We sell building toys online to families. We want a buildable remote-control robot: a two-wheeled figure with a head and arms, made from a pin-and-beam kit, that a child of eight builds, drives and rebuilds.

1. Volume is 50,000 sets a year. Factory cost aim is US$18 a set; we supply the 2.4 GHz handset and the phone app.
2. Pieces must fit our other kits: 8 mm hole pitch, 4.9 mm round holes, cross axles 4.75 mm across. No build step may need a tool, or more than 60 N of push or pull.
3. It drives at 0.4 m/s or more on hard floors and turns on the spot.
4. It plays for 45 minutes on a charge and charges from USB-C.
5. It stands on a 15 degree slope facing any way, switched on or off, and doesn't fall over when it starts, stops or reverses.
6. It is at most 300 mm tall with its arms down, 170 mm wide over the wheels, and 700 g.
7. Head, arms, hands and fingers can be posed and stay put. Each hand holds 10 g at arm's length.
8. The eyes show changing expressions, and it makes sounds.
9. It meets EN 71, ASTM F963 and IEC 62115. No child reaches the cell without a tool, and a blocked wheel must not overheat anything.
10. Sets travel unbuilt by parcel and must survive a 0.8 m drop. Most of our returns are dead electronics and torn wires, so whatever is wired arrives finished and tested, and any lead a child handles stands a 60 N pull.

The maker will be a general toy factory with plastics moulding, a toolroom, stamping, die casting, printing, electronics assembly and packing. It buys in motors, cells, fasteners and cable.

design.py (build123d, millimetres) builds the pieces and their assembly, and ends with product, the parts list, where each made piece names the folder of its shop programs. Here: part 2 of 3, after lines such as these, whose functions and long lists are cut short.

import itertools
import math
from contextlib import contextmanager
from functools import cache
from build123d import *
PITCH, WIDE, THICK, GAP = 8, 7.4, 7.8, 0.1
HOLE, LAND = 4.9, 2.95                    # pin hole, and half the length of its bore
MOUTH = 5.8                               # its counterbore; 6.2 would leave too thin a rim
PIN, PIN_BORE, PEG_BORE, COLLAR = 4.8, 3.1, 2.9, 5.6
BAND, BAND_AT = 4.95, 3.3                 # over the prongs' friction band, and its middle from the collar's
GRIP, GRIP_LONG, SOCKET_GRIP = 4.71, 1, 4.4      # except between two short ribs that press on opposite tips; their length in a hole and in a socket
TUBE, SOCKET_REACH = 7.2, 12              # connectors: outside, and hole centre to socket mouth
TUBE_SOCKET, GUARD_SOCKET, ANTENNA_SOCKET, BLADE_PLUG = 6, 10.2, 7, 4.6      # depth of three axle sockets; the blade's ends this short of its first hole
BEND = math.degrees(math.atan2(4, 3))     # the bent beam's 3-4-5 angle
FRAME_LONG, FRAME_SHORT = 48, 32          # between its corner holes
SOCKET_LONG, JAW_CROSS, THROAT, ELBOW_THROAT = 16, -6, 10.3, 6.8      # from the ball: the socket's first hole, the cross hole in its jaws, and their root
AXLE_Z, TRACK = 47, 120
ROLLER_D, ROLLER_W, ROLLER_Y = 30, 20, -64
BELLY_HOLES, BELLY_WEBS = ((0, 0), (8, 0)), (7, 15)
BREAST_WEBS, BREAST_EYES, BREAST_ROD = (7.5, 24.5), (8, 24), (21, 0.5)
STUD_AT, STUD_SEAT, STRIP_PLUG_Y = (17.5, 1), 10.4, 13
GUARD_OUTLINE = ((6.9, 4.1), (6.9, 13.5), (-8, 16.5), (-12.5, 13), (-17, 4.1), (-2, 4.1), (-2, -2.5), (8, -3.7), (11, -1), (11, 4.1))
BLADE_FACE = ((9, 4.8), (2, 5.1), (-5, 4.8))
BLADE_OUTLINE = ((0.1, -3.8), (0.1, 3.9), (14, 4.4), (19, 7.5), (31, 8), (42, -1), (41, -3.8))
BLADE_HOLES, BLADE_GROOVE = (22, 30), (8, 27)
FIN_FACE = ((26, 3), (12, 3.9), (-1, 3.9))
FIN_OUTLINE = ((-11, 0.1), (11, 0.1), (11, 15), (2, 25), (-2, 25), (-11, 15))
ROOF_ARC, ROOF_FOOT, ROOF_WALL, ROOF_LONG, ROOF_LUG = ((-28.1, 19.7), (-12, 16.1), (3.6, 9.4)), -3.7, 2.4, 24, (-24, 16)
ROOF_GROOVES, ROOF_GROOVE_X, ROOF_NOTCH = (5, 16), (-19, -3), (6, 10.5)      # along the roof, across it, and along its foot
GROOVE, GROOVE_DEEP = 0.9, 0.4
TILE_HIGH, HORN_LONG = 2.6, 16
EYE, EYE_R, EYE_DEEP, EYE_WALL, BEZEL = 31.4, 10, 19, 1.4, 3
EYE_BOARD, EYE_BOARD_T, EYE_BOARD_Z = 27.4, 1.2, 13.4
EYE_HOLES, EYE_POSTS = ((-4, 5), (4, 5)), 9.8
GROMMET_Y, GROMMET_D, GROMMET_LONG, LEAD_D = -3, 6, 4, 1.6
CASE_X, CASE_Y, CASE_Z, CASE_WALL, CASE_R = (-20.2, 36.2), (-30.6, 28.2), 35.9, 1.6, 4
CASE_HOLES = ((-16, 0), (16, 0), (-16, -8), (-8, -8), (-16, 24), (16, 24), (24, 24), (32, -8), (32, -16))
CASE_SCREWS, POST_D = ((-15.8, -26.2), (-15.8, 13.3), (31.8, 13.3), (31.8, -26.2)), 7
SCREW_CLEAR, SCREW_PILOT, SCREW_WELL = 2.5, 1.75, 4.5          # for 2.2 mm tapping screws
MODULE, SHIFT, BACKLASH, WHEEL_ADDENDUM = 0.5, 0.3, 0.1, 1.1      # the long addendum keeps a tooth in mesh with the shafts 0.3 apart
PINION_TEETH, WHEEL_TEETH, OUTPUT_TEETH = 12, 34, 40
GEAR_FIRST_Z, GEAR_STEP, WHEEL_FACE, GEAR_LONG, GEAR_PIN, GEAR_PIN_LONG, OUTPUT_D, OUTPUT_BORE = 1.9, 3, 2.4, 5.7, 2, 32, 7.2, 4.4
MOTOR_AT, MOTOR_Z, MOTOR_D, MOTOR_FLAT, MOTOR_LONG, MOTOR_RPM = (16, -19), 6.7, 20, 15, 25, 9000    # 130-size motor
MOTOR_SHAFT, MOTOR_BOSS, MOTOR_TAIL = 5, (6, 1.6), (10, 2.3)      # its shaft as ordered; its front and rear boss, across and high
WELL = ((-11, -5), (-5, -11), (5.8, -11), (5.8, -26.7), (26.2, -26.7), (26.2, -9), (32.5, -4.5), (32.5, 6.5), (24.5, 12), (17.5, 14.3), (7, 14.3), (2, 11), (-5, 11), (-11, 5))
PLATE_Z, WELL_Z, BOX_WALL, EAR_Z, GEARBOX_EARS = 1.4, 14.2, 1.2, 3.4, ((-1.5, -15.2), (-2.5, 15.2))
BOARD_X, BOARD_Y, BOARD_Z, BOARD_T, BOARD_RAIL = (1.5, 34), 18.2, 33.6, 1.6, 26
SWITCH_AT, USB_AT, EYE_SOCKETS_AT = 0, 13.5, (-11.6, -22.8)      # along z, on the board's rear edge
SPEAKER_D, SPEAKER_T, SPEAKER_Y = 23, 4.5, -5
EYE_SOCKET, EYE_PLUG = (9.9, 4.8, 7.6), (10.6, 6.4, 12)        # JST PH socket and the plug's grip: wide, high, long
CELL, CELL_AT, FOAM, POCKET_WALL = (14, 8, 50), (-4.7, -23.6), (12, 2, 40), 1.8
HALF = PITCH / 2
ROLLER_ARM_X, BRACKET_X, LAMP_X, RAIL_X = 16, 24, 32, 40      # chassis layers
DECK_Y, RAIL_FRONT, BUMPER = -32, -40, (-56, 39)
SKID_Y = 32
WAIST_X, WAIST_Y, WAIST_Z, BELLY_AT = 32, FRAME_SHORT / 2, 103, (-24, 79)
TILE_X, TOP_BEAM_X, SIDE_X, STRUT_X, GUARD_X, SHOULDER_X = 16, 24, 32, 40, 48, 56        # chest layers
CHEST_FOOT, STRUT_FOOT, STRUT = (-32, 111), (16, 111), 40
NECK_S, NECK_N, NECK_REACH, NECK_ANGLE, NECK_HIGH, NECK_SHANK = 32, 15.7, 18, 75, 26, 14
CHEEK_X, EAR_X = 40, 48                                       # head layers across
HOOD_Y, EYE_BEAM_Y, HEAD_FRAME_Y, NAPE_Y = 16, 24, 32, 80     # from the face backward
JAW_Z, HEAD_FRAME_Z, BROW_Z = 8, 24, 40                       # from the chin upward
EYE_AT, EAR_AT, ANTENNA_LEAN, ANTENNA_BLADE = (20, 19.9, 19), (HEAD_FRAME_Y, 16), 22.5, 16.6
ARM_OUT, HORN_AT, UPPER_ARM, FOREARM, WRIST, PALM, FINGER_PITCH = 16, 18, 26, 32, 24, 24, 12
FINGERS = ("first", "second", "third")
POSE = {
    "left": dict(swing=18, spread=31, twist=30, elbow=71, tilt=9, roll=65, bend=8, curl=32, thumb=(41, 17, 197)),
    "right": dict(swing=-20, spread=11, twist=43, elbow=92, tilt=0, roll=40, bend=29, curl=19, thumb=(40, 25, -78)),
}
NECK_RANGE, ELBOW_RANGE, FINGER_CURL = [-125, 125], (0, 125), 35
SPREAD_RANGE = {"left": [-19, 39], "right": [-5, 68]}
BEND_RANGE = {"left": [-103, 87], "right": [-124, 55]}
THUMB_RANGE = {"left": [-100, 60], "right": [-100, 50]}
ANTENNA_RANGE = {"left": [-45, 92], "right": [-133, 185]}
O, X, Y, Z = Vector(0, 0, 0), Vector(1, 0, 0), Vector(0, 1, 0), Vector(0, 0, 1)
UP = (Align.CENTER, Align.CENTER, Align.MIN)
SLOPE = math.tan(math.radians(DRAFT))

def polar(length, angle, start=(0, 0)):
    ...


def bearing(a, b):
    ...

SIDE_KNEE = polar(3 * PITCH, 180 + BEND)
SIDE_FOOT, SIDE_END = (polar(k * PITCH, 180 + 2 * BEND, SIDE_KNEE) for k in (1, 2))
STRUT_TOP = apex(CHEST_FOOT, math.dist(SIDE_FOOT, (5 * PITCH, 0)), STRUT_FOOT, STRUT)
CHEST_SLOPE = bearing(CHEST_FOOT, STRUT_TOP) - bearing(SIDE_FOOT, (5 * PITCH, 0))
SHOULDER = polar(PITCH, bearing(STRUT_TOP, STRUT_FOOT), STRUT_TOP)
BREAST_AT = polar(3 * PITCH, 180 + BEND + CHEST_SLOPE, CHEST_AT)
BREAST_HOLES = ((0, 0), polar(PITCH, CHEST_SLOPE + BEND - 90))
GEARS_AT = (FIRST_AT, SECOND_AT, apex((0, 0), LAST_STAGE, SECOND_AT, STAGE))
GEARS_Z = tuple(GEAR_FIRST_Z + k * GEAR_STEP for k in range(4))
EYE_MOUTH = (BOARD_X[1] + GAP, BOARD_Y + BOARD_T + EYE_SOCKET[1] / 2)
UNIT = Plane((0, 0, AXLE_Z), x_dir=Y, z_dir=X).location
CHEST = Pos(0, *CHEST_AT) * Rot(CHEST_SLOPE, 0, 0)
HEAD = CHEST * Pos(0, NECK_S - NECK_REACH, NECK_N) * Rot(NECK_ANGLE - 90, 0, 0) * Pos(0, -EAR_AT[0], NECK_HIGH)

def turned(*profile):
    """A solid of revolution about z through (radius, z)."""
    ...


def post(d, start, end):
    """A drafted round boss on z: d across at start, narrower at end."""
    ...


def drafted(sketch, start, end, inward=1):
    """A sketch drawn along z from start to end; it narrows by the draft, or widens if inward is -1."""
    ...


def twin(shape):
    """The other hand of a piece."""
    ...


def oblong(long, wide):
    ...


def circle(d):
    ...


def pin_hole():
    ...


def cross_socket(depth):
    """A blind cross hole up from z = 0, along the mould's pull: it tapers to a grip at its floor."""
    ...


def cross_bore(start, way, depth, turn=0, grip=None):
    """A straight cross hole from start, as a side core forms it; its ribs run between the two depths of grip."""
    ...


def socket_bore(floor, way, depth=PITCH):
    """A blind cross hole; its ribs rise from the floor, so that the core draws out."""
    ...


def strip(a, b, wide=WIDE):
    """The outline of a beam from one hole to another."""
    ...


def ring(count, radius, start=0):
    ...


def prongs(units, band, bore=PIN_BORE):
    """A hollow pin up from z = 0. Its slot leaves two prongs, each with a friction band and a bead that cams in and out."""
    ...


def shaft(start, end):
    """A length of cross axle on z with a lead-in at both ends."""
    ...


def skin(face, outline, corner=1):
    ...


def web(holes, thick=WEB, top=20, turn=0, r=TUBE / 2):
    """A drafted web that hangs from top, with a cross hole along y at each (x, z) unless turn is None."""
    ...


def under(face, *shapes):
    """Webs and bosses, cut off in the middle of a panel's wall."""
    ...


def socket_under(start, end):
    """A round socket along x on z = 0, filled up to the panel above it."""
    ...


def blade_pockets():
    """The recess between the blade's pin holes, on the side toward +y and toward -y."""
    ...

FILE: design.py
@cache
def make_blade_a():
    """A slim fairing with an axle socket at its foot and two pin holes near its tip."""
    first, last = BLADE_HOLES
    with BuildPart() as part:
        add(skin(BLADE_FACE, BLADE_OUTLINE, 0.6))
        lug = web(((first, 0), (last, 0)), THICK - 0.3, 6, None, THICK / 2 - GAP)
        add(under(BLADE_FACE, socket_under(0.3, first - 3), lug))
        with Locations(*(Plane((x, 0, 0), z_dir=Y) for x in BLADE_HOLES)):
            add(pin_hole(), mode=Mode.SUBTRACT)
        add(cross_bore((0, 0, 0), X, first - BLADE_PLUG, grip=(PITCH - SOCKET_GRIP, first)), mode=Mode.SUBTRACT)
        add(blade_pockets(), mode=Mode.SUBTRACT)
        extrude(Pos(0, 0, BLADE_FACE[1][1] - GROOVE_DEEP) * strip(*((x, 0) for x in BLADE_GROOVE), wide=GROOVE), amount=1, mode=Mode.SUBTRACT)
    return part.part


def make_blade_b():
    return twin(make_blade_a())


def make_fin():
    """The upright plate on a side guard; y is up."""
    with BuildPart() as part:
        add(skin(FIN_FACE, FIN_OUTLINE))
        add(under(FIN_FACE, Rot(0, 0, 90) * socket_under(0.3, 9.6)))
        add(socket_bore((0, PITCH + 0.2, 0), -Y, PITCH + 0.2), mode=Mode.SUBTRACT)
    return part.part


def roof_grooves():
    """Two shallow grooves that follow the roof's arc."""
    (start, end), high = ROOF_GROOVE_X, ROOF_ARC[0][1] + 1
    with BuildSketch() as over:
        with BuildLine():
            ThreePointArc(*ROOF_ARC)
            Polyline(ROOF_ARC[0], (ROOF_ARC[0][0], high), (ROOF_ARC[2][0], high), ROOF_ARC[2])
        make_face()
        with Locations((start, 0)):
            Rectangle(end - start, 2 * high, align=(Align.MIN, Align.MIN), mode=Mode.INTERSECT)
    return [Pos(0, -GROOVE_DEEP - SLOPE * z, z) * extrude(over.sketch, amount=GROOVE / 2, both=True, mode=Mode.PRIVATE) for z in ROOF_GROOVES]


def roof_notch():
    """The notch in the foot of the roof's side wall."""
    start, end = ROOF_NOTCH
    with BuildPart() as part:
        with BuildSketch(Plane.YZ.offset(ROOF_ARC[2][0] - ROOF_WALL)):
            with Locations((ROOF_FOOT, (start + end) / 2)):
                RectangleRounded(9, end - start, 0.6)
        extrude(amount=ROOF_WALL + 1)
    return part.part


@cache
def make_roof_a():
    """A quarter of the head's hood, with an axle socket at the origin and another under its ridge."""
    ridge, crest, eaves = ROOF_ARC
    with BuildSketch() as section:
        with BuildLine():
            inner = [(ridge[0], ridge[1] - ROOF_WALL), (crest[0], crest[1] - ROOF_WALL - 0.1), (eaves[0] - ROOF_WALL, eaves[1] - 1.5)]
            ThreePointArc(*inner)
            Polyline(inner[2], (inner[2][0], ROOF_FOOT), (eaves[0], ROOF_FOOT), eaves)
            ThreePointArc(eaves, crest, ridge)
            Line(ridge, inner[0])
        make_face()
        fillet(vertices().sort_by_distance((*eaves, 0))[0], 2)
        fillet(vertices().sort_by_distance((*inner[2], 0))[0], 0.6)
    with BuildPart() as part:
        add(drafted(section.sketch, 0, ROOF_LONG - PITCH / 2 - GAP))
        add(drafted(section.sketch, 0, -THICK / 2))
        with Locations((0, 0), ROOF_LUG):
            add([post(TUBE - 0.1, 0, end) for end in (-THICK / 2, PITCH / 2 + 1.4)])
            add(Pos(0, 0, -PITCH / 2) * cross_socket(PITCH + GAP), mode=Mode.SUBTRACT)
        add([*roof_grooves(), roof_notch()], mode=Mode.SUBTRACT)
    return part.part


def make_roof_b():
    return twin(make_roof_a())


def tile(outline, pegs, high=TILE_HIGH):
    """Its pegs are split like a pin's end, and snap into pin holes"""
    with BuildPart() as part:
        extrude(outline, amount=high)
        chamfer(faces().sort_by(Axis.Z)[-1].edges(), 0.35)
        with Locations(*(Location((*at, GAP), (180, 0, 0)) for at in pegs)):
            add(prongs(1, BAND, PEG_BORE))
    return part.part


def make_chest_tile():
    return tile(oblong(3 * PITCH - 2 * GAP, THICK), [(-PITCH, 0), (PITCH, 0)])


def make_head_tile():
    return tile(strip((-1.5 * PITCH, 0), (1.5 * PITCH, 0)), [(0, 0)])


def make_stud():
    return tile(circle(WIDE), [(0, 0)], 1.2)


def make_horn():
    """It stands along x on a cross stem and curves toward y."""
    with BuildPart() as part:
        spine = Edge.make_tangent_arc((0, 0, 0), X, (HORN_LONG - 2, 8.5, 0))
        loft([Plane(spine @ t, x_dir=Z, z_dir=spine % t) * circle(d) for t, d in ((0, 5.6), (0.3, 5.2), (0.6, 4), (0.85, 2.7), (1, 1.6))])
        with Locations(Plane((0, 0, 0), x_dir=Z, z_dir=X)):
            add(shaft(-6, 1))
    return part.part


# ======== Eyes: z looks forward from the back face

@cache
def eye_outline(less=0):
    with BuildSketch() as sketch:
        RectangleRounded(EYE - 2 * less, EYE - 2 * less, EYE_R - less)
    return sketch.sketch


def eye_room():
    return drafted(eye_outline(EYE_WALL), EYE_WALL, EYE_DEEP - EYE_WALL)


def make_eye_shell():
    with BuildPart() as part:
        add(drafted(eye_outline(), EYE_WALL, EYE_DEEP))
        chamfer(faces().sort_by(Axis.Z)[-1].edges(), 0.5)
        add(eye_room(), mode=Mode.SUBTRACT)
        extrude(eye_outline(BEZEL), amount=EYE_DEEP, mode=Mode.SUBTRACT)
    return part.part


def make_eye_window():
    """A smoked pane whose rim holds the LED board off it."""
    front = EYE_DEEP - EYE_WALL
    with BuildPart() as part:
        extrude(Pos(0, 0, EYE_BOARD_Z + EYE_BOARD_T) * eye_outline(EYE_WALL + 0.3), amount=front - EYE_BOARD_Z - EYE_BOARD_T)
        extrude(eye_outline(EYE_WALL + 1.5), amount=front - 1.2, mode=Mode.SUBTRACT)
    return part.part


def make_eye_board():
    with BuildPart() as part:
        extrude(eye_outline((EYE - EYE_BOARD) / 2), amount=EYE_BOARD_T)
    return part.part


def make_eye_back():
    # Its spigot locates it in the shell for ultrasonic welding, and its posts hold the board
    with BuildPart() as part:
        extrude(eye_outline(), amount=EYE_WALL)
        extrude(eye_outline(EYE_WALL + 0.08) - eye_outline(EYE_WALL + 1.2), amount=EYE_WALL + 1.5)
        with GridLocations(2 * EYE_POSTS, 2 * EYE_POSTS, 2, 2):
            add(post(2.6, 0, EYE_BOARD_Z))
        add(drafted(strip(*EYE_HOLES, wide=WIDE + 0.3), 0, THICK))
        with Locations(*((*at, THICK / 2) for at in EYE_HOLES)):
            add(pin_hole(), mode=Mode.SUBTRACT)
        with Locations((0, GROMMET_Y)):
            Cylinder(GROMMET_D / 2, 2 * EYE_WALL, mode=Mode.SUBTRACT)      # the lead passes it
    return part.part


# ======== Drive unit

@cache
def involute(teeth, shift, addendum=1):
    """A spur gear's outline with a tooth on x; 20 degree pressure angle."""
    r, pressure = MODULE * teeth / 2, math.radians(20)
    base, root, tip = r * math.cos(pressure), r - (1.25 - shift) * MODULE, r + (addendum + shift) * MODULE
    roll = lambda a: math.tan(a) - a
    width = MODULE * (math.pi / 2 + 2 * shift * math.tan(pressure)) - BACKLASH / 2
    half = lambda at: math.degrees(width / (2 * r) + roll(pressure) - roll(math.acos(min(base / at, 1))))
    radii = (root, (root + tip) / 2, tip)
    with BuildSketch() as sketch:
        with BuildLine():
            for k in range(teeth):
                angle = 360 * k / teeth
                for way in (-1, 1):
                    ThreePointArc(*(polar(at, angle + way * half(at)) for at in radii))
                Line(polar(tip, angle - half(tip)), polar(tip, angle + half(tip)))
                Line(polar(root, angle + half(root)), polar(root, angle + 360 / teeth - half(root)))
        make_face()
    return sketch.sketch


def make_pinion():
    with BuildPart() as part:
        extrude(involute(PINION_TEETH, SHIFT), amount=WHEEL_FACE + 0.6)
        Cylinder(GEAR_PIN / 2 - 0.025, 10, mode=Mode.SUBTRACT)      # the shaft's knurl bites here; it is drawn plain
    return part.part


def make_compound_gear():
    with BuildPart() as part:
        extrude(involute(WHEEL_TEETH, -SHIFT, WHEEL_ADDENDUM), amount=WHEEL_FACE)
        extrude(involute(PINION_TEETH, SHIFT), amount=GEAR_LONG)
        Cylinder(GEAR_PIN / 2 + 0.1, 20, mode=Mode.SUBTRACT)
    return part.part


def make_output_gear():
    """The last wheel, on a hollow shaft that ends in the wheel axle's cross socket."""
    end = CASE_Z - GAP - GEARS_Z[3]
    with BuildPart() as part:
        extrude(involute(OUTPUT_TEETH, -SHIFT, WHEEL_ADDENDUM), amount=WHEEL_FACE + 0.3)
        add(post(OUTPUT_D + 0.2, 0, end))
        add(post(OUTPUT_BORE, 0, end - PITCH - 1.2), mode=Mode.SUBTRACT)      # it turns on the gear plate's spigot
        add(socket_bore((0, 0, end - PITCH), Z), mode=Mode.SUBTRACT)
    return part.part


def motor_section(more=0):
    with BuildSketch() as sketch:
        with Locations(MOTOR_AT):
            Circle(MOTOR_D / 2 + more)
            Rectangle(2 * MOTOR_D, MOTOR_FLAT + 2 * more, mode=Mode.INTERSECT)
    return sketch.sketch


@cache
def well_outline(more=0):
    with BuildSketch() as sketch:
        Polygon(*WELL, align=None)
        fillet(vertices(), 2)
        if more:
            offset(amount=more)
    return sketch.sketch


def gearbox_ears():
    with BuildSketch() as sketch:
        for x, y in GEARBOX_EARS:
            add(strip((x, y), (x, y - math.copysign(4, y)), wide=5.2))
    return sketch.sketch


def gearbox_room():
    """What the core forms: the gears' well and the motor's pocket."""
    mouth, back = WELL_Z - 1, MOTOR_Z + MOTOR_LONG
    return drafted(well_outline(0.16), PLATE_Z, WELL_Z) + drafted(motor_section(0.02 + SLOPE * (back - mouth)), mouth, back)


@cache
def make_gearbox_a():
    back, floor = MOTOR_Z + MOTOR_LONG, WELL_Z + BOX_WALL
    seat, pin_stop, bore = GEAR_PIN / 2 - 0.015, GEAR_PIN_LONG / 2 + GAP, OUTPUT_D / 2 + 0.16
    with BuildPart() as part:
        add(drafted(well_outline(BOX_WALL + 0.1), PLATE_Z, floor))
        add(drafted(motor_section(BOX_WALL + 0.1), floor - 0.5, back + BOX_WALL))
        extrude(Pos(0, 0, PLATE_Z) * gearbox_ears(), amount=EAR_Z - PLATE_Z)
        add(gearbox_room(), mode=Mode.SUBTRACT)
        with Locations((MOTOR_AT[0], MOTOR_AT[1] + 2.2, back)):
            Box(13, MOTOR_FLAT, 3, align=UP, mode=Mode.SUBTRACT)      # for the motor's rear boss, tags and wires
        for at, z in zip(GEARS_AT, GEARS_Z):
            with Locations(at):
                add(post(4.8, floor, z + GEAR_LONG + 0.3))
                add(post(4.6, floor - 0.2, pin_stop + 1))      # the blind seats shut the pins in
                add(turned((0, 0), (seat + 0.45, 0), (seat + 0.25, pin_stop - 2.5), (seat, pin_stop - 2.2), (seat, pin_stop), (0, pin_stop)), mode=Mode.SUBTRACT)
        add(post(OUTPUT_D + 3, floor + 1.4, WELL_Z - 0.3))
        add(turned((0, WELL_Z - 0.3), (bore + 0.5, WELL_Z - 0.3), (bore, WELL_Z + 0.2), (bore, floor + 2), (0, floor + 2)), mode=Mode.SUBTRACT)
        with Locations(*GEARBOX_EARS):
            Cylinder(SCREW_CLEAR / 2, 10, mode=Mode.SUBTRACT)
    return part.part


def make_gearbox_b():
    return twin(make_gearbox_a())


def make_gear_plate():
    """It closes and locates both gearboxes and spaces the gears. The second motor and output gear stand on it while their box comes down over them."""
    spigot, tip = OUTPUT_BORE / 2 - 0.15, GEARS_Z[3] + 3.5
    with BuildPart() as part:
        extrude(well_outline(BOX_WALL) + gearbox_ears(), amount=PLATE_Z)
        for at, z in zip((*GEARS_AT, (0, 0)), GEARS_Z):
            with Locations(at):
                add(post(6 if at == (0, 0) else 3.9, 0, z - 0.3))
        add(turned((0, PITCH), (spigot + 0.03, PITCH), (spigot - 0.04, tip - 0.5), (spigot - 0.3, tip), (0, tip)))
        with Locations(MOTOR_AT), GridLocations(14.4, 5.6, 2, 2):
            add(post(2.6, 0, MOTOR_Z - 0.05))
        with Locations(*(polar(MOTOR_D / 2 + 0.84, angle, MOTOR_AT) for angle in (35, 145, 215, 325))):
            add(turned((0, 0), (0.92, 0), (0.8, MOTOR_Z + 3), (0.55, MOTOR_Z + 4), (0, MOTOR_Z + 4)))
        add(turned((0, 0), (0.9, 0), (1.08, tip), (0, tip)), mode=Mode.SUBTRACT)
        with Locations(*GEARS_AT):
            add(turned((0, 0), (GEAR_PIN / 2 + 0.02, 0), (GEAR_PIN / 2 + 0.1, PITCH), (0, PITCH)), mode=Mode.SUBTRACT)
        with Locations(*GEARBOX_EARS):
            Cylinder(SCREW_CLEAR / 2, 10, mode=Mode.SUBTRACT)
        mirror(about=Plane.XY)
    return part.part


def case_outline(less=0):
    with BuildSketch() as sketch:
        with Locations((sum(CASE_X) / 2, sum(CASE_Y) / 2)):
            RectangleRounded(CASE_X[1] - CASE_X[0] - 2 * less, CASE_Y[1] - CASE_Y[0] - 2 * less, CASE_R - less)
    return sketch.sketch


def case_room():
    return drafted(case_outline(CASE_WALL), 0, CASE_Z - CASE_WALL)


def case_window(left):
    """The opening in the rear wall for the charging plug, or for the eyes' two plugs."""
    first, last = EYE_SOCKETS_AT
    z, wide, up = (USB_AT, 12.6, 1.7) if left else (-(first + last) / 2, first - last + EYE_PLUG[0] + 0.6, EYE_SOCKET[1] / 2)
    with BuildPart() as part:
        with Locations((CASE_X[1] - 1.4, BOARD_Y + BOARD_T + up, z)):
            Box(3.4, 7, wide)
    return part.part


def case_notches():
    """Open toward the seam: the switch's slot, room for the pins' lips, and the speaker's grille."""
    switch = Pos(CASE_X[1] - 1, BOARD_Y + BOARD_T + 2.3) * drafted(oblong(2.8, 5.6), 0, 3)
    ledge = CASE_Z - THICK / 2 - LAND
    reliefs = [Pos(at) * post(MOUTH + 0.02 + 2 * SLOPE * ledge, 0, ledge) for at in CASE_HOLES]
    return [switch, *reliefs, *(Pos(CASE_X[0] + 1, SPEAKER_Y + 3.2 * k) * drafted(oblong(3, 1.5), 0, 8 - abs(k)) for k in range(-2, 3))]


def cell_pocket():
    """A wall and a roof that part the cell from motor and gearbox and stiffen the floor under it, and two stops for its end."""
    (x, y), inner = CELL_AT, CASE_Z - CASE_WALL
    back, top, floor = x + CELL[0] / 2 + 0.2, y + CELL[1] / 2 - 0.1, CASE_Y[0] + 0.8
    with BuildSketch() as section:
        Polygon((back, floor), (back + POCKET_WALL, floor), (back + POCKET_WALL, top + POCKET_WALL), (x - 3.6, top + POCKET_WALL), (x - 3.6, top), (back, top), align=None)
    stops = [drafted(strip((x + k, floor + 0.6), (x + k, top + 0.8), wide=1.4), inner + 0.2, CELL[2] / 2 + 0.3) for k in (-2.4, 3)]
    return [drafted(section.sketch, inner + 0.2, 0), *stops]


def case(left):
    """Half of the case, open toward the seam. The left half carries the gearboxes and takes the screws' threads."""
    inner = CASE_Z - CASE_WALL
    with BuildPart() as inside:
        with Locations(*CASE_HOLES):
            add(post(WIDE + 0.3, CASE_Z, CASE_Z - THICK))
        for a, b in itertools.combinations((*CASE_HOLES, *CASE_SCREWS), 2):
            if math.dist(a, b) < PITCH + 1:
                add(drafted(strip(a, b, wide=5), CASE_Z, CASE_Z - THICK))      # closes the slit between two bosses
        with Locations(*CASE_SCREWS):
            add(post(POST_D + 0.6, CASE_Z, 0))
        if left:
            with Locations(*GEARBOX_EARS):
                add(post(5.4, CASE_Z, EAR_Z))
            add(Pos(GEARBOX_EARS[0]) * Pos(0, -2) * drafted(oblong(4.4, 3.6), CASE_Z, EAR_Z))      # closes the slit over the cell's roof
        add(post(OUTPUT_D + 3, CASE_Z, inner - 1.3))
        add(cell_pocket())
        with BuildSketch(Plane.XY.offset(inner - 2.6)):
            with Locations((BOARD_X[0] - 1.6, BOARD_Y + BOARD_T / 2)):
                Rectangle(BOARD_RAIL, BOARD_T + 2.8, align=(Align.MIN, Align.CENTER))
        extrude(amount=3)
        with Locations((BOARD_X[0] - GAP, BOARD_Y + BOARD_T / 2, 0)):
            Box(BOARD_RAIL, BOARD_T + 2 * GAP, BOARD_Z + GAP, align=(Align.MIN, Align.CENTER, Align.MIN), mode=Mode.SUBTRACT)      # the board's slot
    with BuildPart() as part:
        add(drafted(case_outline(), 0, CASE_Z))
        chamfer(faces().sort_by(Axis.Z)[-1].edges(), 0.3)
        add(case_room() - inside.part, mode=Mode.SUBTRACT)
        with Locations(*((*at, CASE_Z - THICK / 2) for at in CASE_HOLES)):
            add(pin_hole(), mode=Mode.SUBTRACT)
        Cylinder(OUTPUT_D / 2 - 0.07, 2 * CASE_Z, mode=Mode.SUBTRACT)
        with Locations(*CASE_SCREWS):
            add(post(SCREW_WELL + 0.8, CASE_Z, 9 if left else 2), mode=Mode.SUBTRACT)
            add(post(SCREW_PILOT + 0.1, 0, 8) if left else post(SCREW_CLEAR, 0, 2), mode=Mode.SUBTRACT)
        if left:
            with Locations(*GEARBOX_EARS):
                add(post(3, CASE_Z, EAR_Z + 8.5), mode=Mode.SUBTRACT)
                add(post(SCREW_PILOT + 0.1, EAR_Z, EAR_Z + 7.3), mode=Mode.SUBTRACT)
        add(case_window(left), mode=Mode.SUBTRACT)
        add(case_notches(), mode=Mode.SUBTRACT)
    return part.part


def make_case_left():
    return case(True)


def make_case_right():
    return twin(case(False))


def make_main_board():
    """x runs along the wheel axis and y backward."""
    with BuildPart() as part:
        with BuildSketch():
            with Locations((0, sum(BOARD_X) / 2)):
                Rectangle(2 * BOARD_Z, BOARD_X[1] - BOARD_X[0])
        extrude(amount=BOARD_T)
    return part.part


# ======== Bought parts

def make_motor_can():
    """A 130-size motor; its front face is on z = 0 and its shaft points to -z."""
    with BuildPart() as part:
        extrude(Pos(-MOTOR_AT[0], -MOTOR_AT[1]) * motor_section(), amount=MOTOR_LONG)
        with Locations((0, 0, -MOTOR_BOSS[1])):
            Cylinder(MOTOR_BOSS[0] / 2, MOTOR_BOSS[1], align=UP)
        with Locations((0, 0, MOTOR_LONG)):
            Cylinder(MOTOR_TAIL[0] / 2, MOTOR_TAIL[1], align=UP)
        with Locations((-5, 3.6, MOTOR_LONG), (5, 3.6, MOTOR_LONG)):
            Box(1.5, 0.4, 1.8, align=UP)
        Cylinder(1.03, 2 * MOTOR_LONG, mode=Mode.SUBTRACT)
    return part.part


def make_motor_rotor():
    return turned((0, -MOTOR_SHAFT), (0.8, -MOTOR_SHAFT), (1, 0.2 - MOTOR_SHAFT), (1, MOTOR_LONG - 0.1), (0, MOTOR_LONG - 0.1))


def make_gear_pin():
    return turned((0, 0), (GEAR_PIN / 2 - 0.2, 0), (GEAR_PIN / 2, 0.2), (GEAR_PIN / 2, GEAR_PIN_LONG - 0.2), (GEAR_PIN / 2 - 0.2, GEAR_PIN_LONG), (0, GEAR_PIN_LONG))


def tapping_screw(length):
    return turned((0, -length), (0.2, -length), (1.1, 1.76 - length), (1.1, 0), (2.1, 0), (2.1, 1.06), (1.4, 1.83), (0, 1.83))


def make_case_screw():
    return tapping_screw(9.5)


def make_gearbox_screw():
    return tapping_screw(13)


def plug_nose(more=0):
    """The keyed section of a four-pole JST PH plug."""
    with BuildSketch() as sketch:
        Rectangle(EYE_SOCKET[0] - 1 + 2 * more, EYE_SOCKET[1] - 1.6 + 2 * more)
        Rectangle(4 + 2 * more, EYE_SOCKET[1] / 2, align=(Align.CENTER, Align.MIN))
    return sketch.sketch


def make_eye_socket():
    """Its mouth is on z = 0 and looks along z; its four legs through the board aren't drawn"""
    with BuildPart() as part:
        Box(*EYE_SOCKET, align=(Align.CENTER, Align.CENTER, Align.MAX))
        extrude(plug_nose(), amount=-5, mode=Mode.SUBTRACT)
    return part.part


def make_eye_plug():
    """A grip and a tapered sleeve, moulded round the plug and its lead."""
    wide, high, long = EYE_PLUG
    with BuildPart() as part:
        with BuildSketch():
            RectangleRounded(wide, high, 1.2)
        extrude(amount=long)
        with Locations(*((0, y, z) for y in (-high / 2, high / 2) for z in (5.5, 7.5, 9.5))):
            Box(wide - 3, 0.8, 1, mode=Mode.SUBTRACT)
        add(turned((0, long), (2.4, long), (1.5, long + 5), (0, long + 5)))
        extrude(plug_nose(), amount=-4.8)
    return part.part


def make_foam_tape():
    """Squeezed by a third, it holds the cell off the floor and lets it swell."""
    with BuildPart() as part:
        Box(*FOAM)
    return part.part


def make_grommet():
    """Its two halves close on the lead as they snap into the hole, and pinch its sheath by a quarter."""
    r, bore = GROMMET_D / 2, LEAD_D / 2
    return turned((bore, -1), (r + 0.8, -1), (r + 0.8, 0), (r, 0), (r, EYE_WALL), (r + 0.5, EYE_WALL), (r - 0.4, GROMMET_LONG), (bore, GROMMET_LONG),
                  (0.75 * bore, GROMMET_LONG - 1), (0.75 * bore, 0))


def make_cell():
    with BuildPart() as part:
        Box(*CELL)
        fillet(edges().filter_by(Axis.Z), 1.5)
    return part.part


def make_speaker():
    r = SPEAKER_D / 2
    return turned((0, 0.6), (r - 1.5, 0.6), (r - 1.5, 0), (r, 0), (r, 2), (6.5, 2.6), (6.5, SPEAKER_T), (0, SPEAKER_T))


# ======== The building manual. Steps are written for the robot's left side; the right side is their mirror image.

class Manual:
    """Where each copy goes, which body it moves with, and the way it comes in."""

    def __init__(self):
        self.places, self.shapes, self.bodies, self.groups = {}, {}, {"frame": []}, 0
        self.steps, self.joins, self.joints, self.couples = [], [], [], []
        self.frame, self.side, self.body = Location(), "left", "frame"


manual = Manual()


@contextmanager
def setting(**changes):
    before = {name: getattr(manual, name) for name in changes}
    vars(manual).update(changes)
    yield
    vars(manual).update(before)


def inside(frame):
    return setting(frame=manual.frame * frame)


def moving(body):
    return setting(body=body)


def sides():
    for side in ("left", "right"):
        with setting(side=side):
            yield side


def point(at):
    x, y, z = (manual.frame * Pos(at)).position
    return Vector(x if manual.side == "left" else -x, y, z)


def way(direction):
    return point(direction) - point(O)


def listed(vector):
    return [round(value, 4) for value in vector]


def step(name, come, travel):
    """come is the way the piece comes from, or a list of moves from its place outward."""
    entry = {"put": [name]}
    if manual.steps and isinstance(come, list):
        entry["path"] = [listed(way(move)) for move in come]
    elif manual.steps:
        entry.update({"from": listed(way(come)), "travel": travel})
    manual.steps.append(entry)


@contextmanager
def aside(name, come=Z, travel=3 * PITCH):
    """Pieces that are put together first and go on as one."""
    manual.groups += 1
    name, steps = f"{name} {manual.groups}", []
    with setting(steps=steps):
        yield
    manual.steps.append({"group": name, "steps": steps})
    step(f"@{name}", come, travel)


def put(name, at=O, z=Z, x=None, come=None, travel=3 * PITCH, flip="y"):
    """Places a copy with its own z and x along these ways. flip names the piece's plane of symmetry; A and B are each other's mirror image."""
    x = x or (Y if abs(z.X) > 0.9 else X)
    x_way, y_way, z_way = way(x), way(z.cross(x)), way(z)
    if manual.side == "right":
        x_way, z_way = {"x": (-x_way, z_way), "y": (x_way, z_way), "z": (x_way, -z_way), "diagonal": (y_way, z_way)}[flip]
        name = name[:-2] + {" A": " B", " B": " A"}.get(name[-2:], name[-2:])
    manual.places.setdefault(name, []).append(Plane(point(at), x_dir=x_way, z_dir=z_way).location)
    copy = f"{name}-{len(manual.places[name])}"
    manual.bodies.setdefault(manual.body, []).append(copy)
    step(copy, z if come is None else come, travel)
    return copy


def put_axle(colour, units, middle, come, x=None, travel=None):
    return put(f"{colour} axle {units}", middle, come, x, travel=travel or (units + 1) * PITCH)


def join(first, second, kind):
    manual.joins.append([first, second, kind])


def joint(name, on, at, axis, span=None, kind="hinge", holds_by=None):
    """A joint that moves the body of the same name."""
    entry = {"name": name, "type": kind, "on": on, "moves": name, "at": listed(point(at)), "axis": listed(way(axis) * (1 if manual.side == "left" else -1))}
    manual.joints.append({**entry, **({"range": span} if span else {}), **({"holds_by": holds_by} if holds_by else {})})


def slanted(angle):
    """A way in the robot's side view, from backward toward upward."""
    return Vector(0, *polar(1, angle))


def meshed(at, teeth, other_at, other_teeth, other_turn):
    """The turn of a gear that puts a gap against its neighbour's tooth."""
    line = bearing(other_at, at)
    return line + 180 - (180 - (line - other_turn) * other_teeth) / teeth


def gear_train():
    """Name, place, turn and ratio to the one before, for each shaft from the output to the motor."""
    train = [("wheel", (0, 0, GEARS_Z[3]), 0, 1)]
    for name, at, z in zip(("third gear", "second gear", "first gear", "rotor"), (*GEARS_AT[::-1], MOTOR_AT), (*GEARS_Z[2::-1], MOTOR_Z - MOTOR_SHAFT)):
        teeth = WHEEL_TEETH if train[1:] else OUTPUT_TEETH
        train.append((name, (*at, z), meshed(at, PINION_TEETH, train[-1][1], teeth, train[-1][2]), -teeth / PINION_TEETH))
    return train


def put_motor(side, come):
    _, at, turn, _ = gear_train()[-1]
    with aside("motor", come, 40):
        put("Motor", (*MOTOR_AT, MOTOR_Z), flip="x")
        with moving(f"{side} rotor"):
            rotor = put("Motor rotor", (*MOTOR_AT, MOTOR_Z))
            manual.steps[0]["put"] += manual.steps.pop()["put"]
            pinion = put("Pinion", at, x=Vector(polar(1, turn)), come=-Z, travel=PITCH)
    join(rotor, pinion, "press")
    return pinion


def put_gears(side, shafts):
    gears = {}
    for name, at, turn, _ in shafts:
        with moving(f"{side} {name}"):
            gears[name] = put("Output gear" if name == "wheel" else "Compound gear", at, x=Vector(polar(1, turn)), come=-Z if side == "left" else Z, travel=40)
    return gears


def gearboxes():
    # Two gear trains back to back on three common pins. All is stacked from above, into the first box and then on the plate
    train, gears = gear_train(), {}
    box = put("Gearbox A")
    pins = [put("Gear pin", (*at, -GEAR_PIN_LONG / 2), come=-Z, travel=40) for at in GEARS_AT]
    gears["left"] = {"rotor": put_motor("left", -Z), **put_gears("left", train[:4])}
    put("Gear plate", come=-Z, travel=40)
    with setting(side="right"):
        gears["right"] = {**put_gears("right", train[3::-1]), "rotor": put_motor("right", Z)}
        other_box = put("Gearbox A", travel=40)
    for pin_copy in pins:
        join(pin_copy, box, "press")
        join(pin_copy, other_box, "press")
    for side in sides():
        for name, at, _, _ in train:
            joint(f"{side} {name}", "frame", at, Z)
        for (slow, *_), (fast, _, _, ratio) in zip(train, train[1:]):
            manual.couples.append({"follows": f"{side} {fast}", "drive": f"{side} {slow}", "ratio": ratio, "between": [gears[side][fast], gears[side][slow]]})


def drive_unit():
    # Built at the factory
    with inside(UNIT):
        half = put("Case left")
        with aside("gearboxes", -Z, 2 * CASE_Z + 4):
            gearboxes()
        for at in GEARBOX_EARS:
            put("Gearbox screw", (*at, -EAR_Z), -Z, travel=48)
        join(put("Speaker", (CASE_X[0] + CASE_WALL + SLOPE * SPEAKER_D / 2, SPEAKER_Y, 0), X, come=-Z, travel=48), half, "glue")
        with aside("cell", -Z, 2 * CASE_Z):
            cell = put("Cell", CELL_AT)
            join(put("Foam tape", (CELL_AT[0], CELL_AT[1] - (CELL[1] + FOAM[1]) / 2), come=-Y), cell, "glue")
        with aside("board", -Z, 2 * CASE_Z):
            board = put("Main board", (0, BOARD_Y, 0), Y, Z)
            for z in EYE_SOCKETS_AT:
                join(put("Eye socket", (*EYE_MOUTH, z), X, -Z, Y), board, "solder")
        put("Case right", O, -Z, travel=40)
        for at in CASE_SCREWS:
            put("Case screw", (*at, -2), -Z, travel=48)


def rails():
    """The beams along one side of the drive unit, and the skid that keeps the robot from tipping backward."""
    for y, z in CASE_HOLES:
        put("Black pin", (RAIL_X - HALF, y, AXLE_Z + z), X)
    put("Black beam 9", (RAIL_X, RAIL_FRONT, AXLE_Z), X)
    put("Black beam 5", (RAIL_X, RAIL_FRONT, BUMPER[1]), X)
    # It trails to 64 behind the axle. Tipping over it takes 0.13 J, and full speed gives 0.06
    put("Black L beam 5x5", (RAIL_X, SKID_Y, BUMPER[1] - 4 * PITCH), X, Y, flip="z")


def deck():
    with inside(Pos(0, DECK_Y, AXLE_Z)):
        put("White deck strip")
        put_axle("Black", 11, O, X)
        put_axle("Black", 7, (0, -PITCH, 0), X)
        for _ in sides():
            put("Dark deck A", come=X, travel=44)


def bumper():
    y, z = BUMPER
    roller_at = (0, ROLLER_Y, ROLLER_D / 2)
    put_axle("Black", 10, (0, y, z), X)
    put("Dark joiner 3", (0, y, z), X, travel=56)
    for _ in sides():
        put("Dark L beam 2x4", (ROLLER_ARM_X, y, ROLLER_D / 2), X, Z, travel=32, flip="z")
    with moving("roller"):
        put("Dark roller", roller_at, X, come=-Y, travel=32)
        put_axle("Yellow", 5, roller_at, X)
    joint("roller", "frame", roller_at, X)
    for side in sides():
        put("Dark L beam 2x4", (BRACKET_X, DECK_Y, z), -X, -Y, X, flip="z")
        if side == "left":
            with aside("deck", -X, 32):
                deck()
    for _ in sides():
        put("Dark joiner 2", (BRACKET_X + HALF, RAIL_FRONT, AXLE_Z), X)
        put("Black axle pin", (RAIL_X - HALF, RAIL_FRONT, AXLE_Z), X)
        for at in (DECK_Y, RAIL_FRONT):
            put("Black long pin", (BRACKET_X + HALF, at, z), X)
        put("Black beam 2", (LAMP_X, RAIL_FRONT, z), X)
        put("Black axle pin", (BRACKET_X + HALF, y + PITCH, z), -X, come=X)
        put("Dark skirt A", (LAMP_X, y + PITCH, z), come=X)
        put_axle("Black", 4, (LAMP_X, y, z - 2 * PITCH), X)
        put("Dark bush", (BRACKET_X, y, z - 2 * PITCH), X, travel=32)
        put("Dark double cross block", (LAMP_X, y, z), Y, -Z, X)
        put("Dark bush", (RAIL_X, y, z - 2 * PITCH), X)
        put("Blue axle pin", (LAMP_X, y - HALF, z - PITCH), Y, come=-Y)
        put("White disc", (LAMP_X, y - PITCH, z - PITCH), -Y)


def chassis():
    rails()
    with aside("bumper", -X, 16):
        bumper()
    with setting(side="right"):
        rails()
    for _ in sides():
        put("Dark fender A", (LAMP_X + HALF, *BUMPER), X)


def tie_rod(colour, bushes):
    """Three joiners on an axle, so many bushes apart, with a pin at each end for the left and the right beam."""
    units = 7 + 2 * bushes
    with aside("tie rod", -X):
        put_axle("Black", units - 2, O, X)
        put(f"{colour} joiner 3", O, X, travel=units * PITCH)
        for _ in sides():
            for k in range(bushes):
                put(f"{colour} bush", (2 + k) * PITCH * X, X)
            put(f"{colour} joiner 2", (units - 2) * HALF * X, X)
            put("Black axle pin", units * HALF * X, X)


def waist_side():
    belly_y, low = BELLY_AT
    put("Green frame", (WAIST_X, 0, WAIST_Z), X, Z)
    for z in (WAIST_Z - 2 * PITCH, WAIST_Z):
        put("Green joiner 3", (WAIST_X, 0, z), Y, come=X, travel=PITCH + 1)
        put_axle("Blue", 5, (WAIST_X, 0, z), -Y)
    for z in (CHEST_FOOT[1], CHEST_FOOT[1] - 2 * PITCH):
        put("Black pin", (WAIST_X - HALF, -WAIST_Y, z), -X)
    put("Green L beam 3x3", (WAIST_X - PITCH, -WAIST_Y, CHEST_FOOT[1]), X, -Y, -X, flip="z")
    put("Black long pin", (WAIST_X - HALF, *CHEST_FOOT), X)
    put("Black long pin", (WAIST_X - HALF, -WAIST_Y, low), X, come=-X)
    put("Green L beam 2x3", (WAIST_X - PITCH, belly_y, low), X, -Z, -X, flip="z")
    put("Black pin", (WAIST_X + HALF, WAIST_Y, low), X)
    put("Black pin", (WAIST_X, WAIST_Y + HALF, WAIST_Z + 2 * PITCH), Y)


def belly():
    with inside(Plane((0, *BELLY_AT), x_dir=-Z, z_dir=-Y).location):
        put("White belly strip")
        for x, _ in BELLY_HOLES:
            put_axle("Black", 7, (x, 0, 0), Y)
    for _ in sides():
        put("Green belly A", (0, *BELLY_AT), -Y, -Z, X, 32)


def waist():
    waist_side()
    with aside("belly", -X, 16):
        belly()
    with inside(Pos(0, WAIST_Y, WAIST_Z - PITCH)):
        tie_rod("Green", 0)
    with setting(side="right"), aside("waist side", X, 20):
        waist_side()
    put("Green beam 9", (-WAIST_X, WAIST_Y + PITCH, WAIST_Z + 2 * PITCH), Y)

def breast():
    rod = (0, BREAST_AT[0] - BREAST_ROD[1], BREAST_AT[1] + BREAST_ROD[0])
    put("White breast strip", (0, *BREAST_AT), -Y)
    put_axle("Blue", 1, (0, BREAST_AT[0] - THICK / 2, BREAST_AT[1] + STRIP_PLUG_Y), -Y)
    for up, out in BREAST_HOLES:
        put_axle("Black", 11, (0, BREAST_AT[0] - out, BREAST_AT[1] + up), X, slanted(CHEST_SLOPE))
    for side in sides():
        if side == "right":
            put("Green bush", rod, X, come=Z, travel=PITCH)
        plate = put("Green breastplate A", (0, *BREAST_AT), -Y, X, X, 48)
        stud = put("Red stud" if side == "left" else "Blue stud", (STUD_AT[0], BREAST_AT[0] - STUD_SEAT, BREAST_AT[1] + STUD_AT[1]), -Y)
        join(stud, plate, "snap")
        put("Dark bush", Vector(rod) + TILE_X * X, X, come=Z, travel=PITCH)
    put_axle("Black", 9, rod, X)
    for _ in sides():
        put("Green bush", Vector(rod) + SIDE_X * X, X)


def chest_top():
    """x across, y backward up the slope, z out of the top."""
    frame = put("Green frame", (0, FRAME_LONG / 2, 0), Z, Y)
    with aside("fillers", [9 * Y, 12 * Z]):
        put("Green beam 3", (-PITCH, PITCH, 0), Y)
        put("Black long pin", (0, HALF, 0), Y, come=-Y)
        put("Green beam 3", (-PITCH, 2 * PITCH, 0), Y)
    with inside(Pos(0, NECK_S, 0)), aside("turntable"):      # snapped together at the factory
        base = put("Dark neck base")
        with moving("head"):
            top = put("Black neck ring", PITCH * Z, Z, Y)
        join(top, base, "snap")
        joint("head", "frame", O, Z, NECK_RANGE, holds_by=[top, base])
    for s, units in ((NECK_S - PITCH, 11), (NECK_S + PITCH, 5)):
        for _ in sides():
            put("Green bush", (PITCH, s, 0), X, come=-Z, travel=12)
        put_axle("Black", units, (0, s, 0), X)
    for _ in sides():
        put("Blue long pin", (TOP_BEAM_X - HALF, PITCH, 0), X)
        put("Green beam 7", (TOP_BEAM_X, 0, 0), X)
        join(put("Yellow chest tile", (TILE_X, PITCH, THICK / 2), Z, Y), frame, "snap")


def side_guard():
    """Its origin is the foot of the strut, in the guard's layer."""
    put("Green guard connector", O, X, -Y, flip="z")
    put_axle("Black", 2, -SOCKET_REACH * Y, -Y)
    put("Green blade A", -SOCKET_REACH * Y, X, -Y, -Y)
    tip = -SOCKET_REACH - BLADE_HOLES[1]
    put("Black pin", (0, tip + PITCH, HALF))
    put("Green beam 7", (0, tip - PITCH, PITCH), Z, Y)
    put("Black long axle pin", (0, tip, PITCH + HALF), -Z, come=Z)
    put("Green fin", (0, tip, PITCH + HALF), X, Y, Z, flip="x")
    put("Blue axle pin", (0, tip + 2 * PITCH, PITCH + HALF), -Z, come=Z)
    put("Green bush", (0, tip + 2 * PITCH, 2 * PITCH))
    for hole in (3, 5):
        put("Black pin", (0, tip + hole * PITCH, PITCH + HALF))
    put("Green beam 3", (0, tip + 3 * PITCH, 2 * PITCH), Z, Y)
    put_axle("Yellow", 4, -(PITCH + HALF) * X, -X)


def torso():
    with inside(CHEST):
        chest_top()
    for side in sides():
        with inside(CHEST):
            put("Green bent beam", (SIDE_X, 0, 0), X, flip="z", travel=16)
            for hole in (0, 4, 5):      # one at a time from outside; the beam would need over 60 N to pass them all at once
                put("Blue long pin", (SIDE_X + HALF, hole * PITCH, 0), -X, come=X)
        if side == "left":
            with aside("waist", -X, 18):
                waist()
            with aside("breast", -X, 20):
                breast()
    with inside(CHEST):
        put("Green joiner 3", (0, *SIDE_END), X, come=slanted(180 - CHEST_SLOPE))
        for _ in sides():
            put("Green bush", (TILE_X, *SIDE_END), X, come=slanted(180 - CHEST_SLOPE))
        put_axle("Dark", 11, (0, *SIDE_END), X)
    for side in sides():
        with inside(CHEST):
            put("Green beam 5", (STRUT_X, 0, 0), X)
            put("Blue pin", (STRUT_X - HALF, *polar(PITCH, 180 + BEND)), X)
            put("Green beam 3", (STRUT_X, *SIDE_KNEE), X, slanted(BEND))
            put("Green spacer", (STRUT_X, *SIDE_FOOT), X)
            put("Green bush", (STRUT_X, *SIDE_END), X)
            put_axle("Blue", 2, (STRUT_X - HALF, 6 * PITCH, 0), X)
            put("Green bush", (STRUT_X, 6 * PITCH, 0), X)
        down, swing = slanted(bearing(STRUT_TOP, STRUT_FOOT)), f"{side} shoulder swing"
        with aside("strut", X), inside(Pos(STRUT_X, *SHOULDER)):
            strut = put("Green strut", -PITCH * down, X, down, flip="z")
            put("Black pin", PITCH * down - HALF * X, -X)
            put("Green beam 2", -PITCH * X, X, down, -X)      # a second hole for the shoulder's pin
            with moving(swing), inside(Rot(POSE[side]["swing"], 0, 0)):
                joint(swing, "frame", O, X, holds_by=[put("Black long axle pin", HALF * X, -X, come=X), strut])
        with aside("side guard", X, 4 * PITCH), inside(Pos(GUARD_X, *STRUT_FOOT)):
            side_guard()
        put("Green bush", (WAIST_X - PITCH, *STRUT_FOOT), -X, travel=PITCH)


def eye():
    shell = put("Eye shell", flip="x")
    put("Eye window", come=-Z, flip="x")
    put("Eye board", (0, 0, EYE_BOARD_Z), come=-Z, flip="x")
    back = put("Eye back", come=-Z, flip="x")
    join(back, shell, "weld")      # ultrasonic; its energy director has melted away
    join(put("Grommet", (0, GROMMET_Y, 0), come=-Z), back, "snap")


def cheek(side):
    low, middle, high = (k * PITCH for k in range(3))
    for z in (low, high):
        put("Black long pin", (CHEEK_X, HOOD_Y - HALF, z), -Y)
    if side == "left":
        put("Dark beam 2", (CHEEK_X, PITCH, low), -Y, Z)
        put("Dark beam 2", (CHEEK_X, PITCH, high), -Y, X)
        put("Black pin", (EAR_X, HALF, high), -Y)
        put("Grey spacer", (EAR_X, 0, high), -Y)
    else:
        put("Dark beam 3", (CHEEK_X, PITCH, low), -Y, Z)
    put("Black pin", (CHEEK_X, HALF, middle), -Y)
    put("Dark beam 2", (CHEEK_X, 0, middle), -Y, Z)


def chin():
    put_axle("Black", 9, O, X)
    put("Dark joiner 3", O, X, travel=52)
    for _ in sides():
        for layer in (2, 3):
            put("Dark bush", (layer * PITCH, 0, 0), X, travel=28)
        put("Dark end connector", (CHEEK_X, 0, 0), Y, -X, X)


def antenna():
    """z runs up from its hinge; the blade leans backward."""
    root = put("Dark bent connector", O, X, -Z, flip="z")
    with inside(Rot(-ANTENNA_LEAN, 0, 0)):
        join(root, put("Dark bush", (ANTENNA_BLADE - THICK) * Z, travel=28), "press")
        join(root, put("Dark half bush", (ANTENNA_BLADE - HALF / 2 + GAP) * Z), "press")
        join(root, put("Dark blade B", ANTENNA_BLADE * Z, X, Z, Z), "press")
    put_axle("Black", 2, (ANTENNA_SOCKET - PITCH - SOCKET_REACH) * Z, -Z)
    put("Dark cross block", (0, -PITCH, -SOCKET_REACH - HALF), X, Y, -Z)


def head():
    """x across, y backward from the face, z up from the chin."""
    joint_y = HEAD_FRAME_Y - HALF
    frame, temples = put("Black frame", (0, HEAD_FRAME_Y, HEAD_FRAME_Z), Y), {}
    for _ in sides():
        for z in (JAW_Z, BROW_Z):
            put("Black pin", (FRAME_LONG / 2, joint_y, z), -Y)
    put("Black beam 11", (-CHEEK_X, EYE_BEAM_Y, JAW_Z), -Y)
    put("Black beam 9", (PITCH - CHEEK_X, EYE_BEAM_Y, BROW_Z), -Y)
    for side in sides():
        put("Black pin", (FRAME_LONG / 2 + HALF, HEAD_FRAME_Y, HEAD_FRAME_Z), X)
        put("Black beam 7", (CHEEK_X - PITCH, HEAD_FRAME_Y, HEAD_FRAME_Z), X)
        put("Black long axle pin", (CHEEK_X, joint_y, JAW_Z), -Y, come=Y)
        temples[side] = put("Dark double cross block", (CHEEK_X, HEAD_FRAME_Y, JAW_Z), X, Z, Y)
        put_axle("Black", 4, (CHEEK_X, joint_y, HEAD_FRAME_Z), -Y)
    with aside("eye beams", -Y):
        put("Black beam 11", (-CHEEK_X, EYE_BEAM_Y, HEAD_FRAME_Z), -Y)
        for _ in sides():
            put("Black pin", (PITCH, joint_y, HEAD_FRAME_Z), Y)
            put("Black beam 2", (PITCH, HEAD_FRAME_Y, HEAD_FRAME_Z), Y, Z)
            put("Black pin", (PITCH, joint_y, HEAD_FRAME_Z + PITCH), -Y)
        put("Black beam 11", (-CHEEK_X, EYE_BEAM_Y, HEAD_FRAME_Z + PITCH), -Y)
    for side in sides():
        put("Black axle pin", (CHEEK_X + ROOF_LUG[0], HOOD_Y + HALF, BROW_Z), Y, come=-Y)
        put("Dark roof A", (CHEEK_X, HOOD_Y, HEAD_FRAME_Z), -Y)
        put("Dark roof B", (CHEEK_X, HEAD_FRAME_Y + PITCH, HEAD_FRAME_Z), Y, travel=52)
        for x, _ in EYE_HOLES:
            put("Black pin", (EYE_AT[0] + x, EYE_BEAM_Y - HALF, HEAD_FRAME_Z), -Y)
        with inside(Plane(EYE_AT, x_dir=X, z_dir=-Y).location), aside("eye"):
            eye()
        put("Dark beam 3", (CHEEK_X, HOOD_Y, 0), -Y, Z)
        cheek(side)
        put("Black long pin", (PITCH, EYE_BEAM_Y - HALF, BROW_Z), -Y)
        put("Black long pin", (PITCH, HEAD_FRAME_Y + HALF, BROW_Z), Y)
        join(put("Yellow head tile", (TILE_X, HEAD_FRAME_Y, BROW_Z + THICK / 2), Z, Y), frame, "snap")
    for side in sides():
        put("Black pin", (CHEEK_X - HALF, NAPE_Y, HEAD_FRAME_Z), X)
        put("Dark beam 2", (CHEEK_X, NAPE_Y, HEAD_FRAME_Z), X, Z)
        if side == "left":
            with inside(Pos(0, NAPE_Y, HEAD_FRAME_Z + PITCH)):
                tie_rod("Dark", 1)
    with aside("chin", -Y):
        chin()
    for layer in (0, 1):
        put("Dark beam 3", (-PITCH, HOOD_Y - layer * PITCH, BROW_Z), -Y)
    for layer in (1, 2):
        put("Dark beam 3", (-PITCH, HEAD_FRAME_Y + layer * PITCH, BROW_Z), Y)
    with aside("brow", -Y):
        brow = put("Dark beam 3", (-PITCH, 0, BROW_Z), -Y)
        put("Blue long pin", (0, HALF, BROW_Z), Y)
        for _ in sides():
            join(put("Dark stud", (PITCH, -THICK / 2, BROW_Z), -Y), brow, "snap")
    for side in sides():
        with inside(Pos(EAR_X, *EAR_AT)), moving(f"{side} antenna"):
            pivot = put("Black double axle pin", -HALF * X, -X, come=X)
            with aside("antenna", X):
                antenna()
            put("Amber disc", (PITCH + 0.5) * X, X)
            joint(f"{side} antenna", "head", O, X, ANTENNA_RANGE[side], holds_by=[pivot, temples[side]])
    return frame


def neck():
    """y runs backward up the chest's slope, from the middle of the ring."""
    for x in (-PITCH, 0, PITCH):
        put_axle("Blue", 3, (x, 0 if x else -1.5, NECK_N), Y)
        put("Black half bush", (x, PITCH + HALF / 2, NECK_N), Y)
        put("Dark joiner 2" if x else "Dark bush", (x, -HALF if x else 0, NECK_N), -Y)
    stem = put("Dark neck connector", (0, -NECK_REACH, NECK_N), X, Y, -Y)
    with setting(frame=HEAD):
        join(stem, put("Dark joiner 2", (0, HEAD_FRAME_Y, NECK_SHANK - NECK_HIGH + PITCH), travel=36), "press")
        with aside("head"):
            join(stem, head(), "press")
        join(stem, put("Dark bush", (0, HEAD_FRAME_Y, JAW_Z + PITCH), come=[(PITCH + 0.2) * Z, 3 * PITCH * Y]), "press")


def fork_pivot(toward, come):
    """A knuckle between two links, with a stub axle pin along y for each. The first link is there; its pin is returned."""
    pivot = put("Black stub axle pin", -HALF * come, -come, come=come)
    put("Dark knuckle", O, Y, toward, come)
    put("Black stub axle pin", HALF * come, come)
    return pivot


def upper_arm(side):
    """x runs outward along the shoulder links, and z up from them."""
    link = put("Dark shoulder link", (0, -PITCH, 0), Y)
    for u in (PITCH, 3 * PITCH):
        put("Black long pin", (u, -HALF, 0), Y)
    put("Green centre cross block", (PITCH, 0, 0), Y)
    with moving(f"{side} shoulder swing"), inside(Rot(0, POSE[side]["spread"], 0)):
        pivot = fork_pivot(-X, Y)
    put("Dark shoulder link", (0, PITCH, 0), Y)
    flank = PITCH + HALF
    for out, hand in ((-Y, "A"), (Y, "B")):
        put("Black axle pin", ARM_OUT * X + flank * out, -out, come=out)
        put(f"Green guard {hand}", ARM_OUT * X + flank * out, out)
    with aside("hoop", X):
        corner = ARM_OUT + GUARD_OUTLINE[0][0] + GAP + SOCKET_REACH
        put("Green curved tube", (corner, -flank, PITCH), Z, Y, flip="diagonal")
        put_axle("Black", 1, (corner, 0, PITCH), Y)
        put("Green curved tube", (corner, flank, PITCH), Z, -X, Y, flip="diagonal")
        for v in (-flank, flank):
            put_axle("Black", 2, (corner - SOCKET_REACH + TUBE_SOCKET - PITCH, v, PITCH), -X)
    put_axle("Black", 5, (ARM_OUT, 0, -PITCH), -Z)
    put("Green sleeve", (ARM_OUT, 0, -PITCH - HALF), come=-Z, travel=32)
    ball = put("Dark ball", (ARM_OUT, 0, -UPPER_ARM), -Z)
    crest = put("Grey square connector", (ARM_OUT, 0, HORN_AT), -Y, -Z, Z, flip="z")
    join(put("Red horn", (ARM_OUT + SOCKET_REACH, 0, HORN_AT), -Y, X, X, flip="z"), crest, "press")
    joint(f"{side} shoulder spread", f"{side} shoulder swing", O, -Y, SPREAD_RANGE[side], holds_by=[pivot, link])
    return ball


def forearm(side):
    """z runs up the forearm, from the elbow socket's first hole; four rods make its cage."""
    socket = put("Grey elbow socket", (0, -SOCKET_LONG, 0), Z, -Y)
    put("Grey yoke", (0, 0, -PITCH), -Z)
    for at, units in zip(ring(4, PITCH, 90), (7, 7, 5, 7)):
        put_axle("Grey", units, (*at, (units - 1) * HALF - FOREARM - PITCH), -Z)
        put("Grey joiner 2", (*at, PITCH + HALF - FOREARM), -Z, travel=36)
    for x in (-PITCH, PITCH):
        put("Grey bush", (x, 0, 0))
        put("Grey cross block", (2 * x, 0, PITCH), Y, Vector(-x, 0).normalized(), Z)
    put("Grey bush", (0, PITCH, PITCH))
    put("Grey wrist gear", (0, 0, -FOREARM), -Z)
    with inside(Pos(0, 0, -FOREARM - PITCH)):
        sprocket = put("Grey sprocket", O, -Z)
        with moving(f"{side} wrist roll"), inside(Rot(0, 0, POSE[side]["roll"])):
            joint(f"{side} wrist roll", f"{side} elbow", O, Z, holds_by=[put("Black axle pin", -HALF * Z, come=-Z), sprocket])
    return socket


def put_finger(name, on, socket, axis, span, turn):
    with moving(name):
        with inside(turn):
            finger = put("Dark finger", O, Y, -Z, flip="z")
        manual.steps[-1]["from"] = listed(way(-Z))
    join(socket, finger, "snap")
    joint(name, on, O, axis, span, "ball", [socket, finger])


def hand(side):
    """z runs up toward the wrist from the knuckles; the palm looks along -x and the thumb stands at -y."""
    body, pose = f"{side} wrist bend", POSE[side]
    palm = put("Dark palm", (0, FINGER_PITCH / 2, PALM), Y, -Z)
    put_axle("Red", 5, (-HALF, -HALF, 0), -Y)
    put_axle("Grey", 4, (HALF, 0, 0), -Y)
    sockets = {0: put("Dark finger socket", (0, 0, -SOCKET_LONG), -Y, -Z, travel=32)}
    with moving(f"{side} wrist roll"), inside(Pos(0, 0, PALM) * Rot(0, -pose["bend"], 0)):
        pivot = fork_pivot(Z, -Y)
    put("Dark palm", (0, -FINGER_PITCH / 2, PALM), -Y, -Z)
    for k in (-1, 1):
        sockets[k] = put("Dark finger socket", (0, k * FINGER_PITCH, -SOCKET_LONG), k * Y, -Z, travel=16)
    for k, name in enumerate(FINGERS, -1):
        with inside(Pos(0, k * FINGER_PITCH, -SOCKET_LONG)):
            curl = pose["curl"]
            put_finger(f"{side} {name} finger", body, sockets[k], Y, {"turn": [-FINGER_CURL - curl, FINGER_CURL - curl], "tilt": [-8, 8], "lean": [-8, 8]}, Rot(0, curl, 0))
    with inside(Pos(-HALF, -FINGER_PITCH - PITCH, 0) * Rot(0, 90, 0) * Pos(HALF, 0, -SOCKET_LONG)):
        socket = put("Dark finger socket", O, -Y, -Z, travel=16)
        put_finger(f"{side} thumb", body, socket, X, {"turn": THUMB_RANGE[side], "tilt": [-8, 8], "lean": [-8, 8]}, Rot(*pose["thumb"]))
    joint(body, f"{side} wrist roll", PALM * Z, Y, BEND_RANGE[side], holds_by=[pivot, palm])


def arm(side):
    pose = POSE[side]
    with inside(Pos(SHOULDER_X, *SHOULDER) * Rot(pose["swing"], 0, 0)):
        with aside("arm", X), inside(Rot(0, -pose["spread"], 0)), moving(f"{side} shoulder spread"):
            ball = upper_arm(side)
            with inside(Pos(ARM_OUT, 0, -UPPER_ARM) * Rot(0, 0, pose["twist"]) * Rot(-pose["elbow"], pose["tilt"], 0)), aside("forearm", Y, 16):
                with inside(Pos(0, SOCKET_LONG, 0)), moving(f"{side} elbow"):
                    socket = forearm(side)
                    with inside(Pos(0, 0, -FOREARM) * Rot(0, 0, pose["roll"])), moving(f"{side} wrist roll"):
                        with aside("hand", -Z), inside(Pos(0, 0, -WRIST) * Rot(0, pose["bend"], 0) * Pos(0, 0, -PALM)), moving(f"{side} wrist bend"):
                            hand(side)
                join(socket, ball, "snap")
                span = {"turn": [ELBOW_RANGE[0] - pose["elbow"], ELBOW_RANGE[1] - pose["elbow"]], "tilt": [-10, 10], "lean": [-10, 10]}
                joint(f"{side} elbow", f"{side} shoulder spread", O, -X, span, "ball", [socket, ball])
                manual.joints[-1]["after"] = {f"{side} shoulder spread": 35 - pose["spread"]}      # clear of the chest


def wheel():
    put_axle("Grey", 6, (CASE_Z + GAP + 2 * PITCH, 0, AXLE_Z), X)
    put("Dark bush", (RAIL_X + PITCH, 0, AXLE_Z), X, travel=36)
    put("Dark half bush", (TRACK / 2 - PITCH + HALF / 2, 0, AXLE_Z), X, travel=28)
    with aside("wheel", X, 32):
        rim = put("Dark rim", (TRACK / 2, 0, AXLE_Z), X)
        join(put("Tyre", (TRACK / 2, 0, AXLE_Z), X), rim, "press")
    put("Grey disc", (TRACK / 2 + PITCH, 0, AXLE_Z), X)


def build():
    drive_unit()
    chassis()
    with aside("torso", Z, 32):
        torso()
    for _ in sides():
        put("Black beam 2", (RAIL_X, -WAIST_Y, WAIST_Z - 4 * PITCH), X, Z)
        put("Black L beam 3x3", (RAIL_X, WAIST_Y, WAIST_Z - 4 * PITCH), X, Y, flip="z")      # two pins in the case keep the torso from swaying
    with inside(CHEST * Pos(0, NECK_S, 0)), moving("head"):
        neck()
    with inside(UNIT):
        for k, z in enumerate(EYE_SOCKETS_AT, 1):
            join(put("Eye plug", (*EYE_MOUTH, z), X, -Z), f"Eye socket-{k}", "press")
    for side in sides():
        with moving(f"{side} wheel"):
            wheel()
        arm(side)


def cable(d, finish, *stations):
    """Each station is a body, its frame, a point in it and the cable's way there."""
    through = []
    for body, frame, at, direction in stations:
        with inside(frame):
            through.append([body, listed(point(at)), listed(way(Vector(direction).normalized()))])
    return {"d": d, "finish": finish, "through": through}
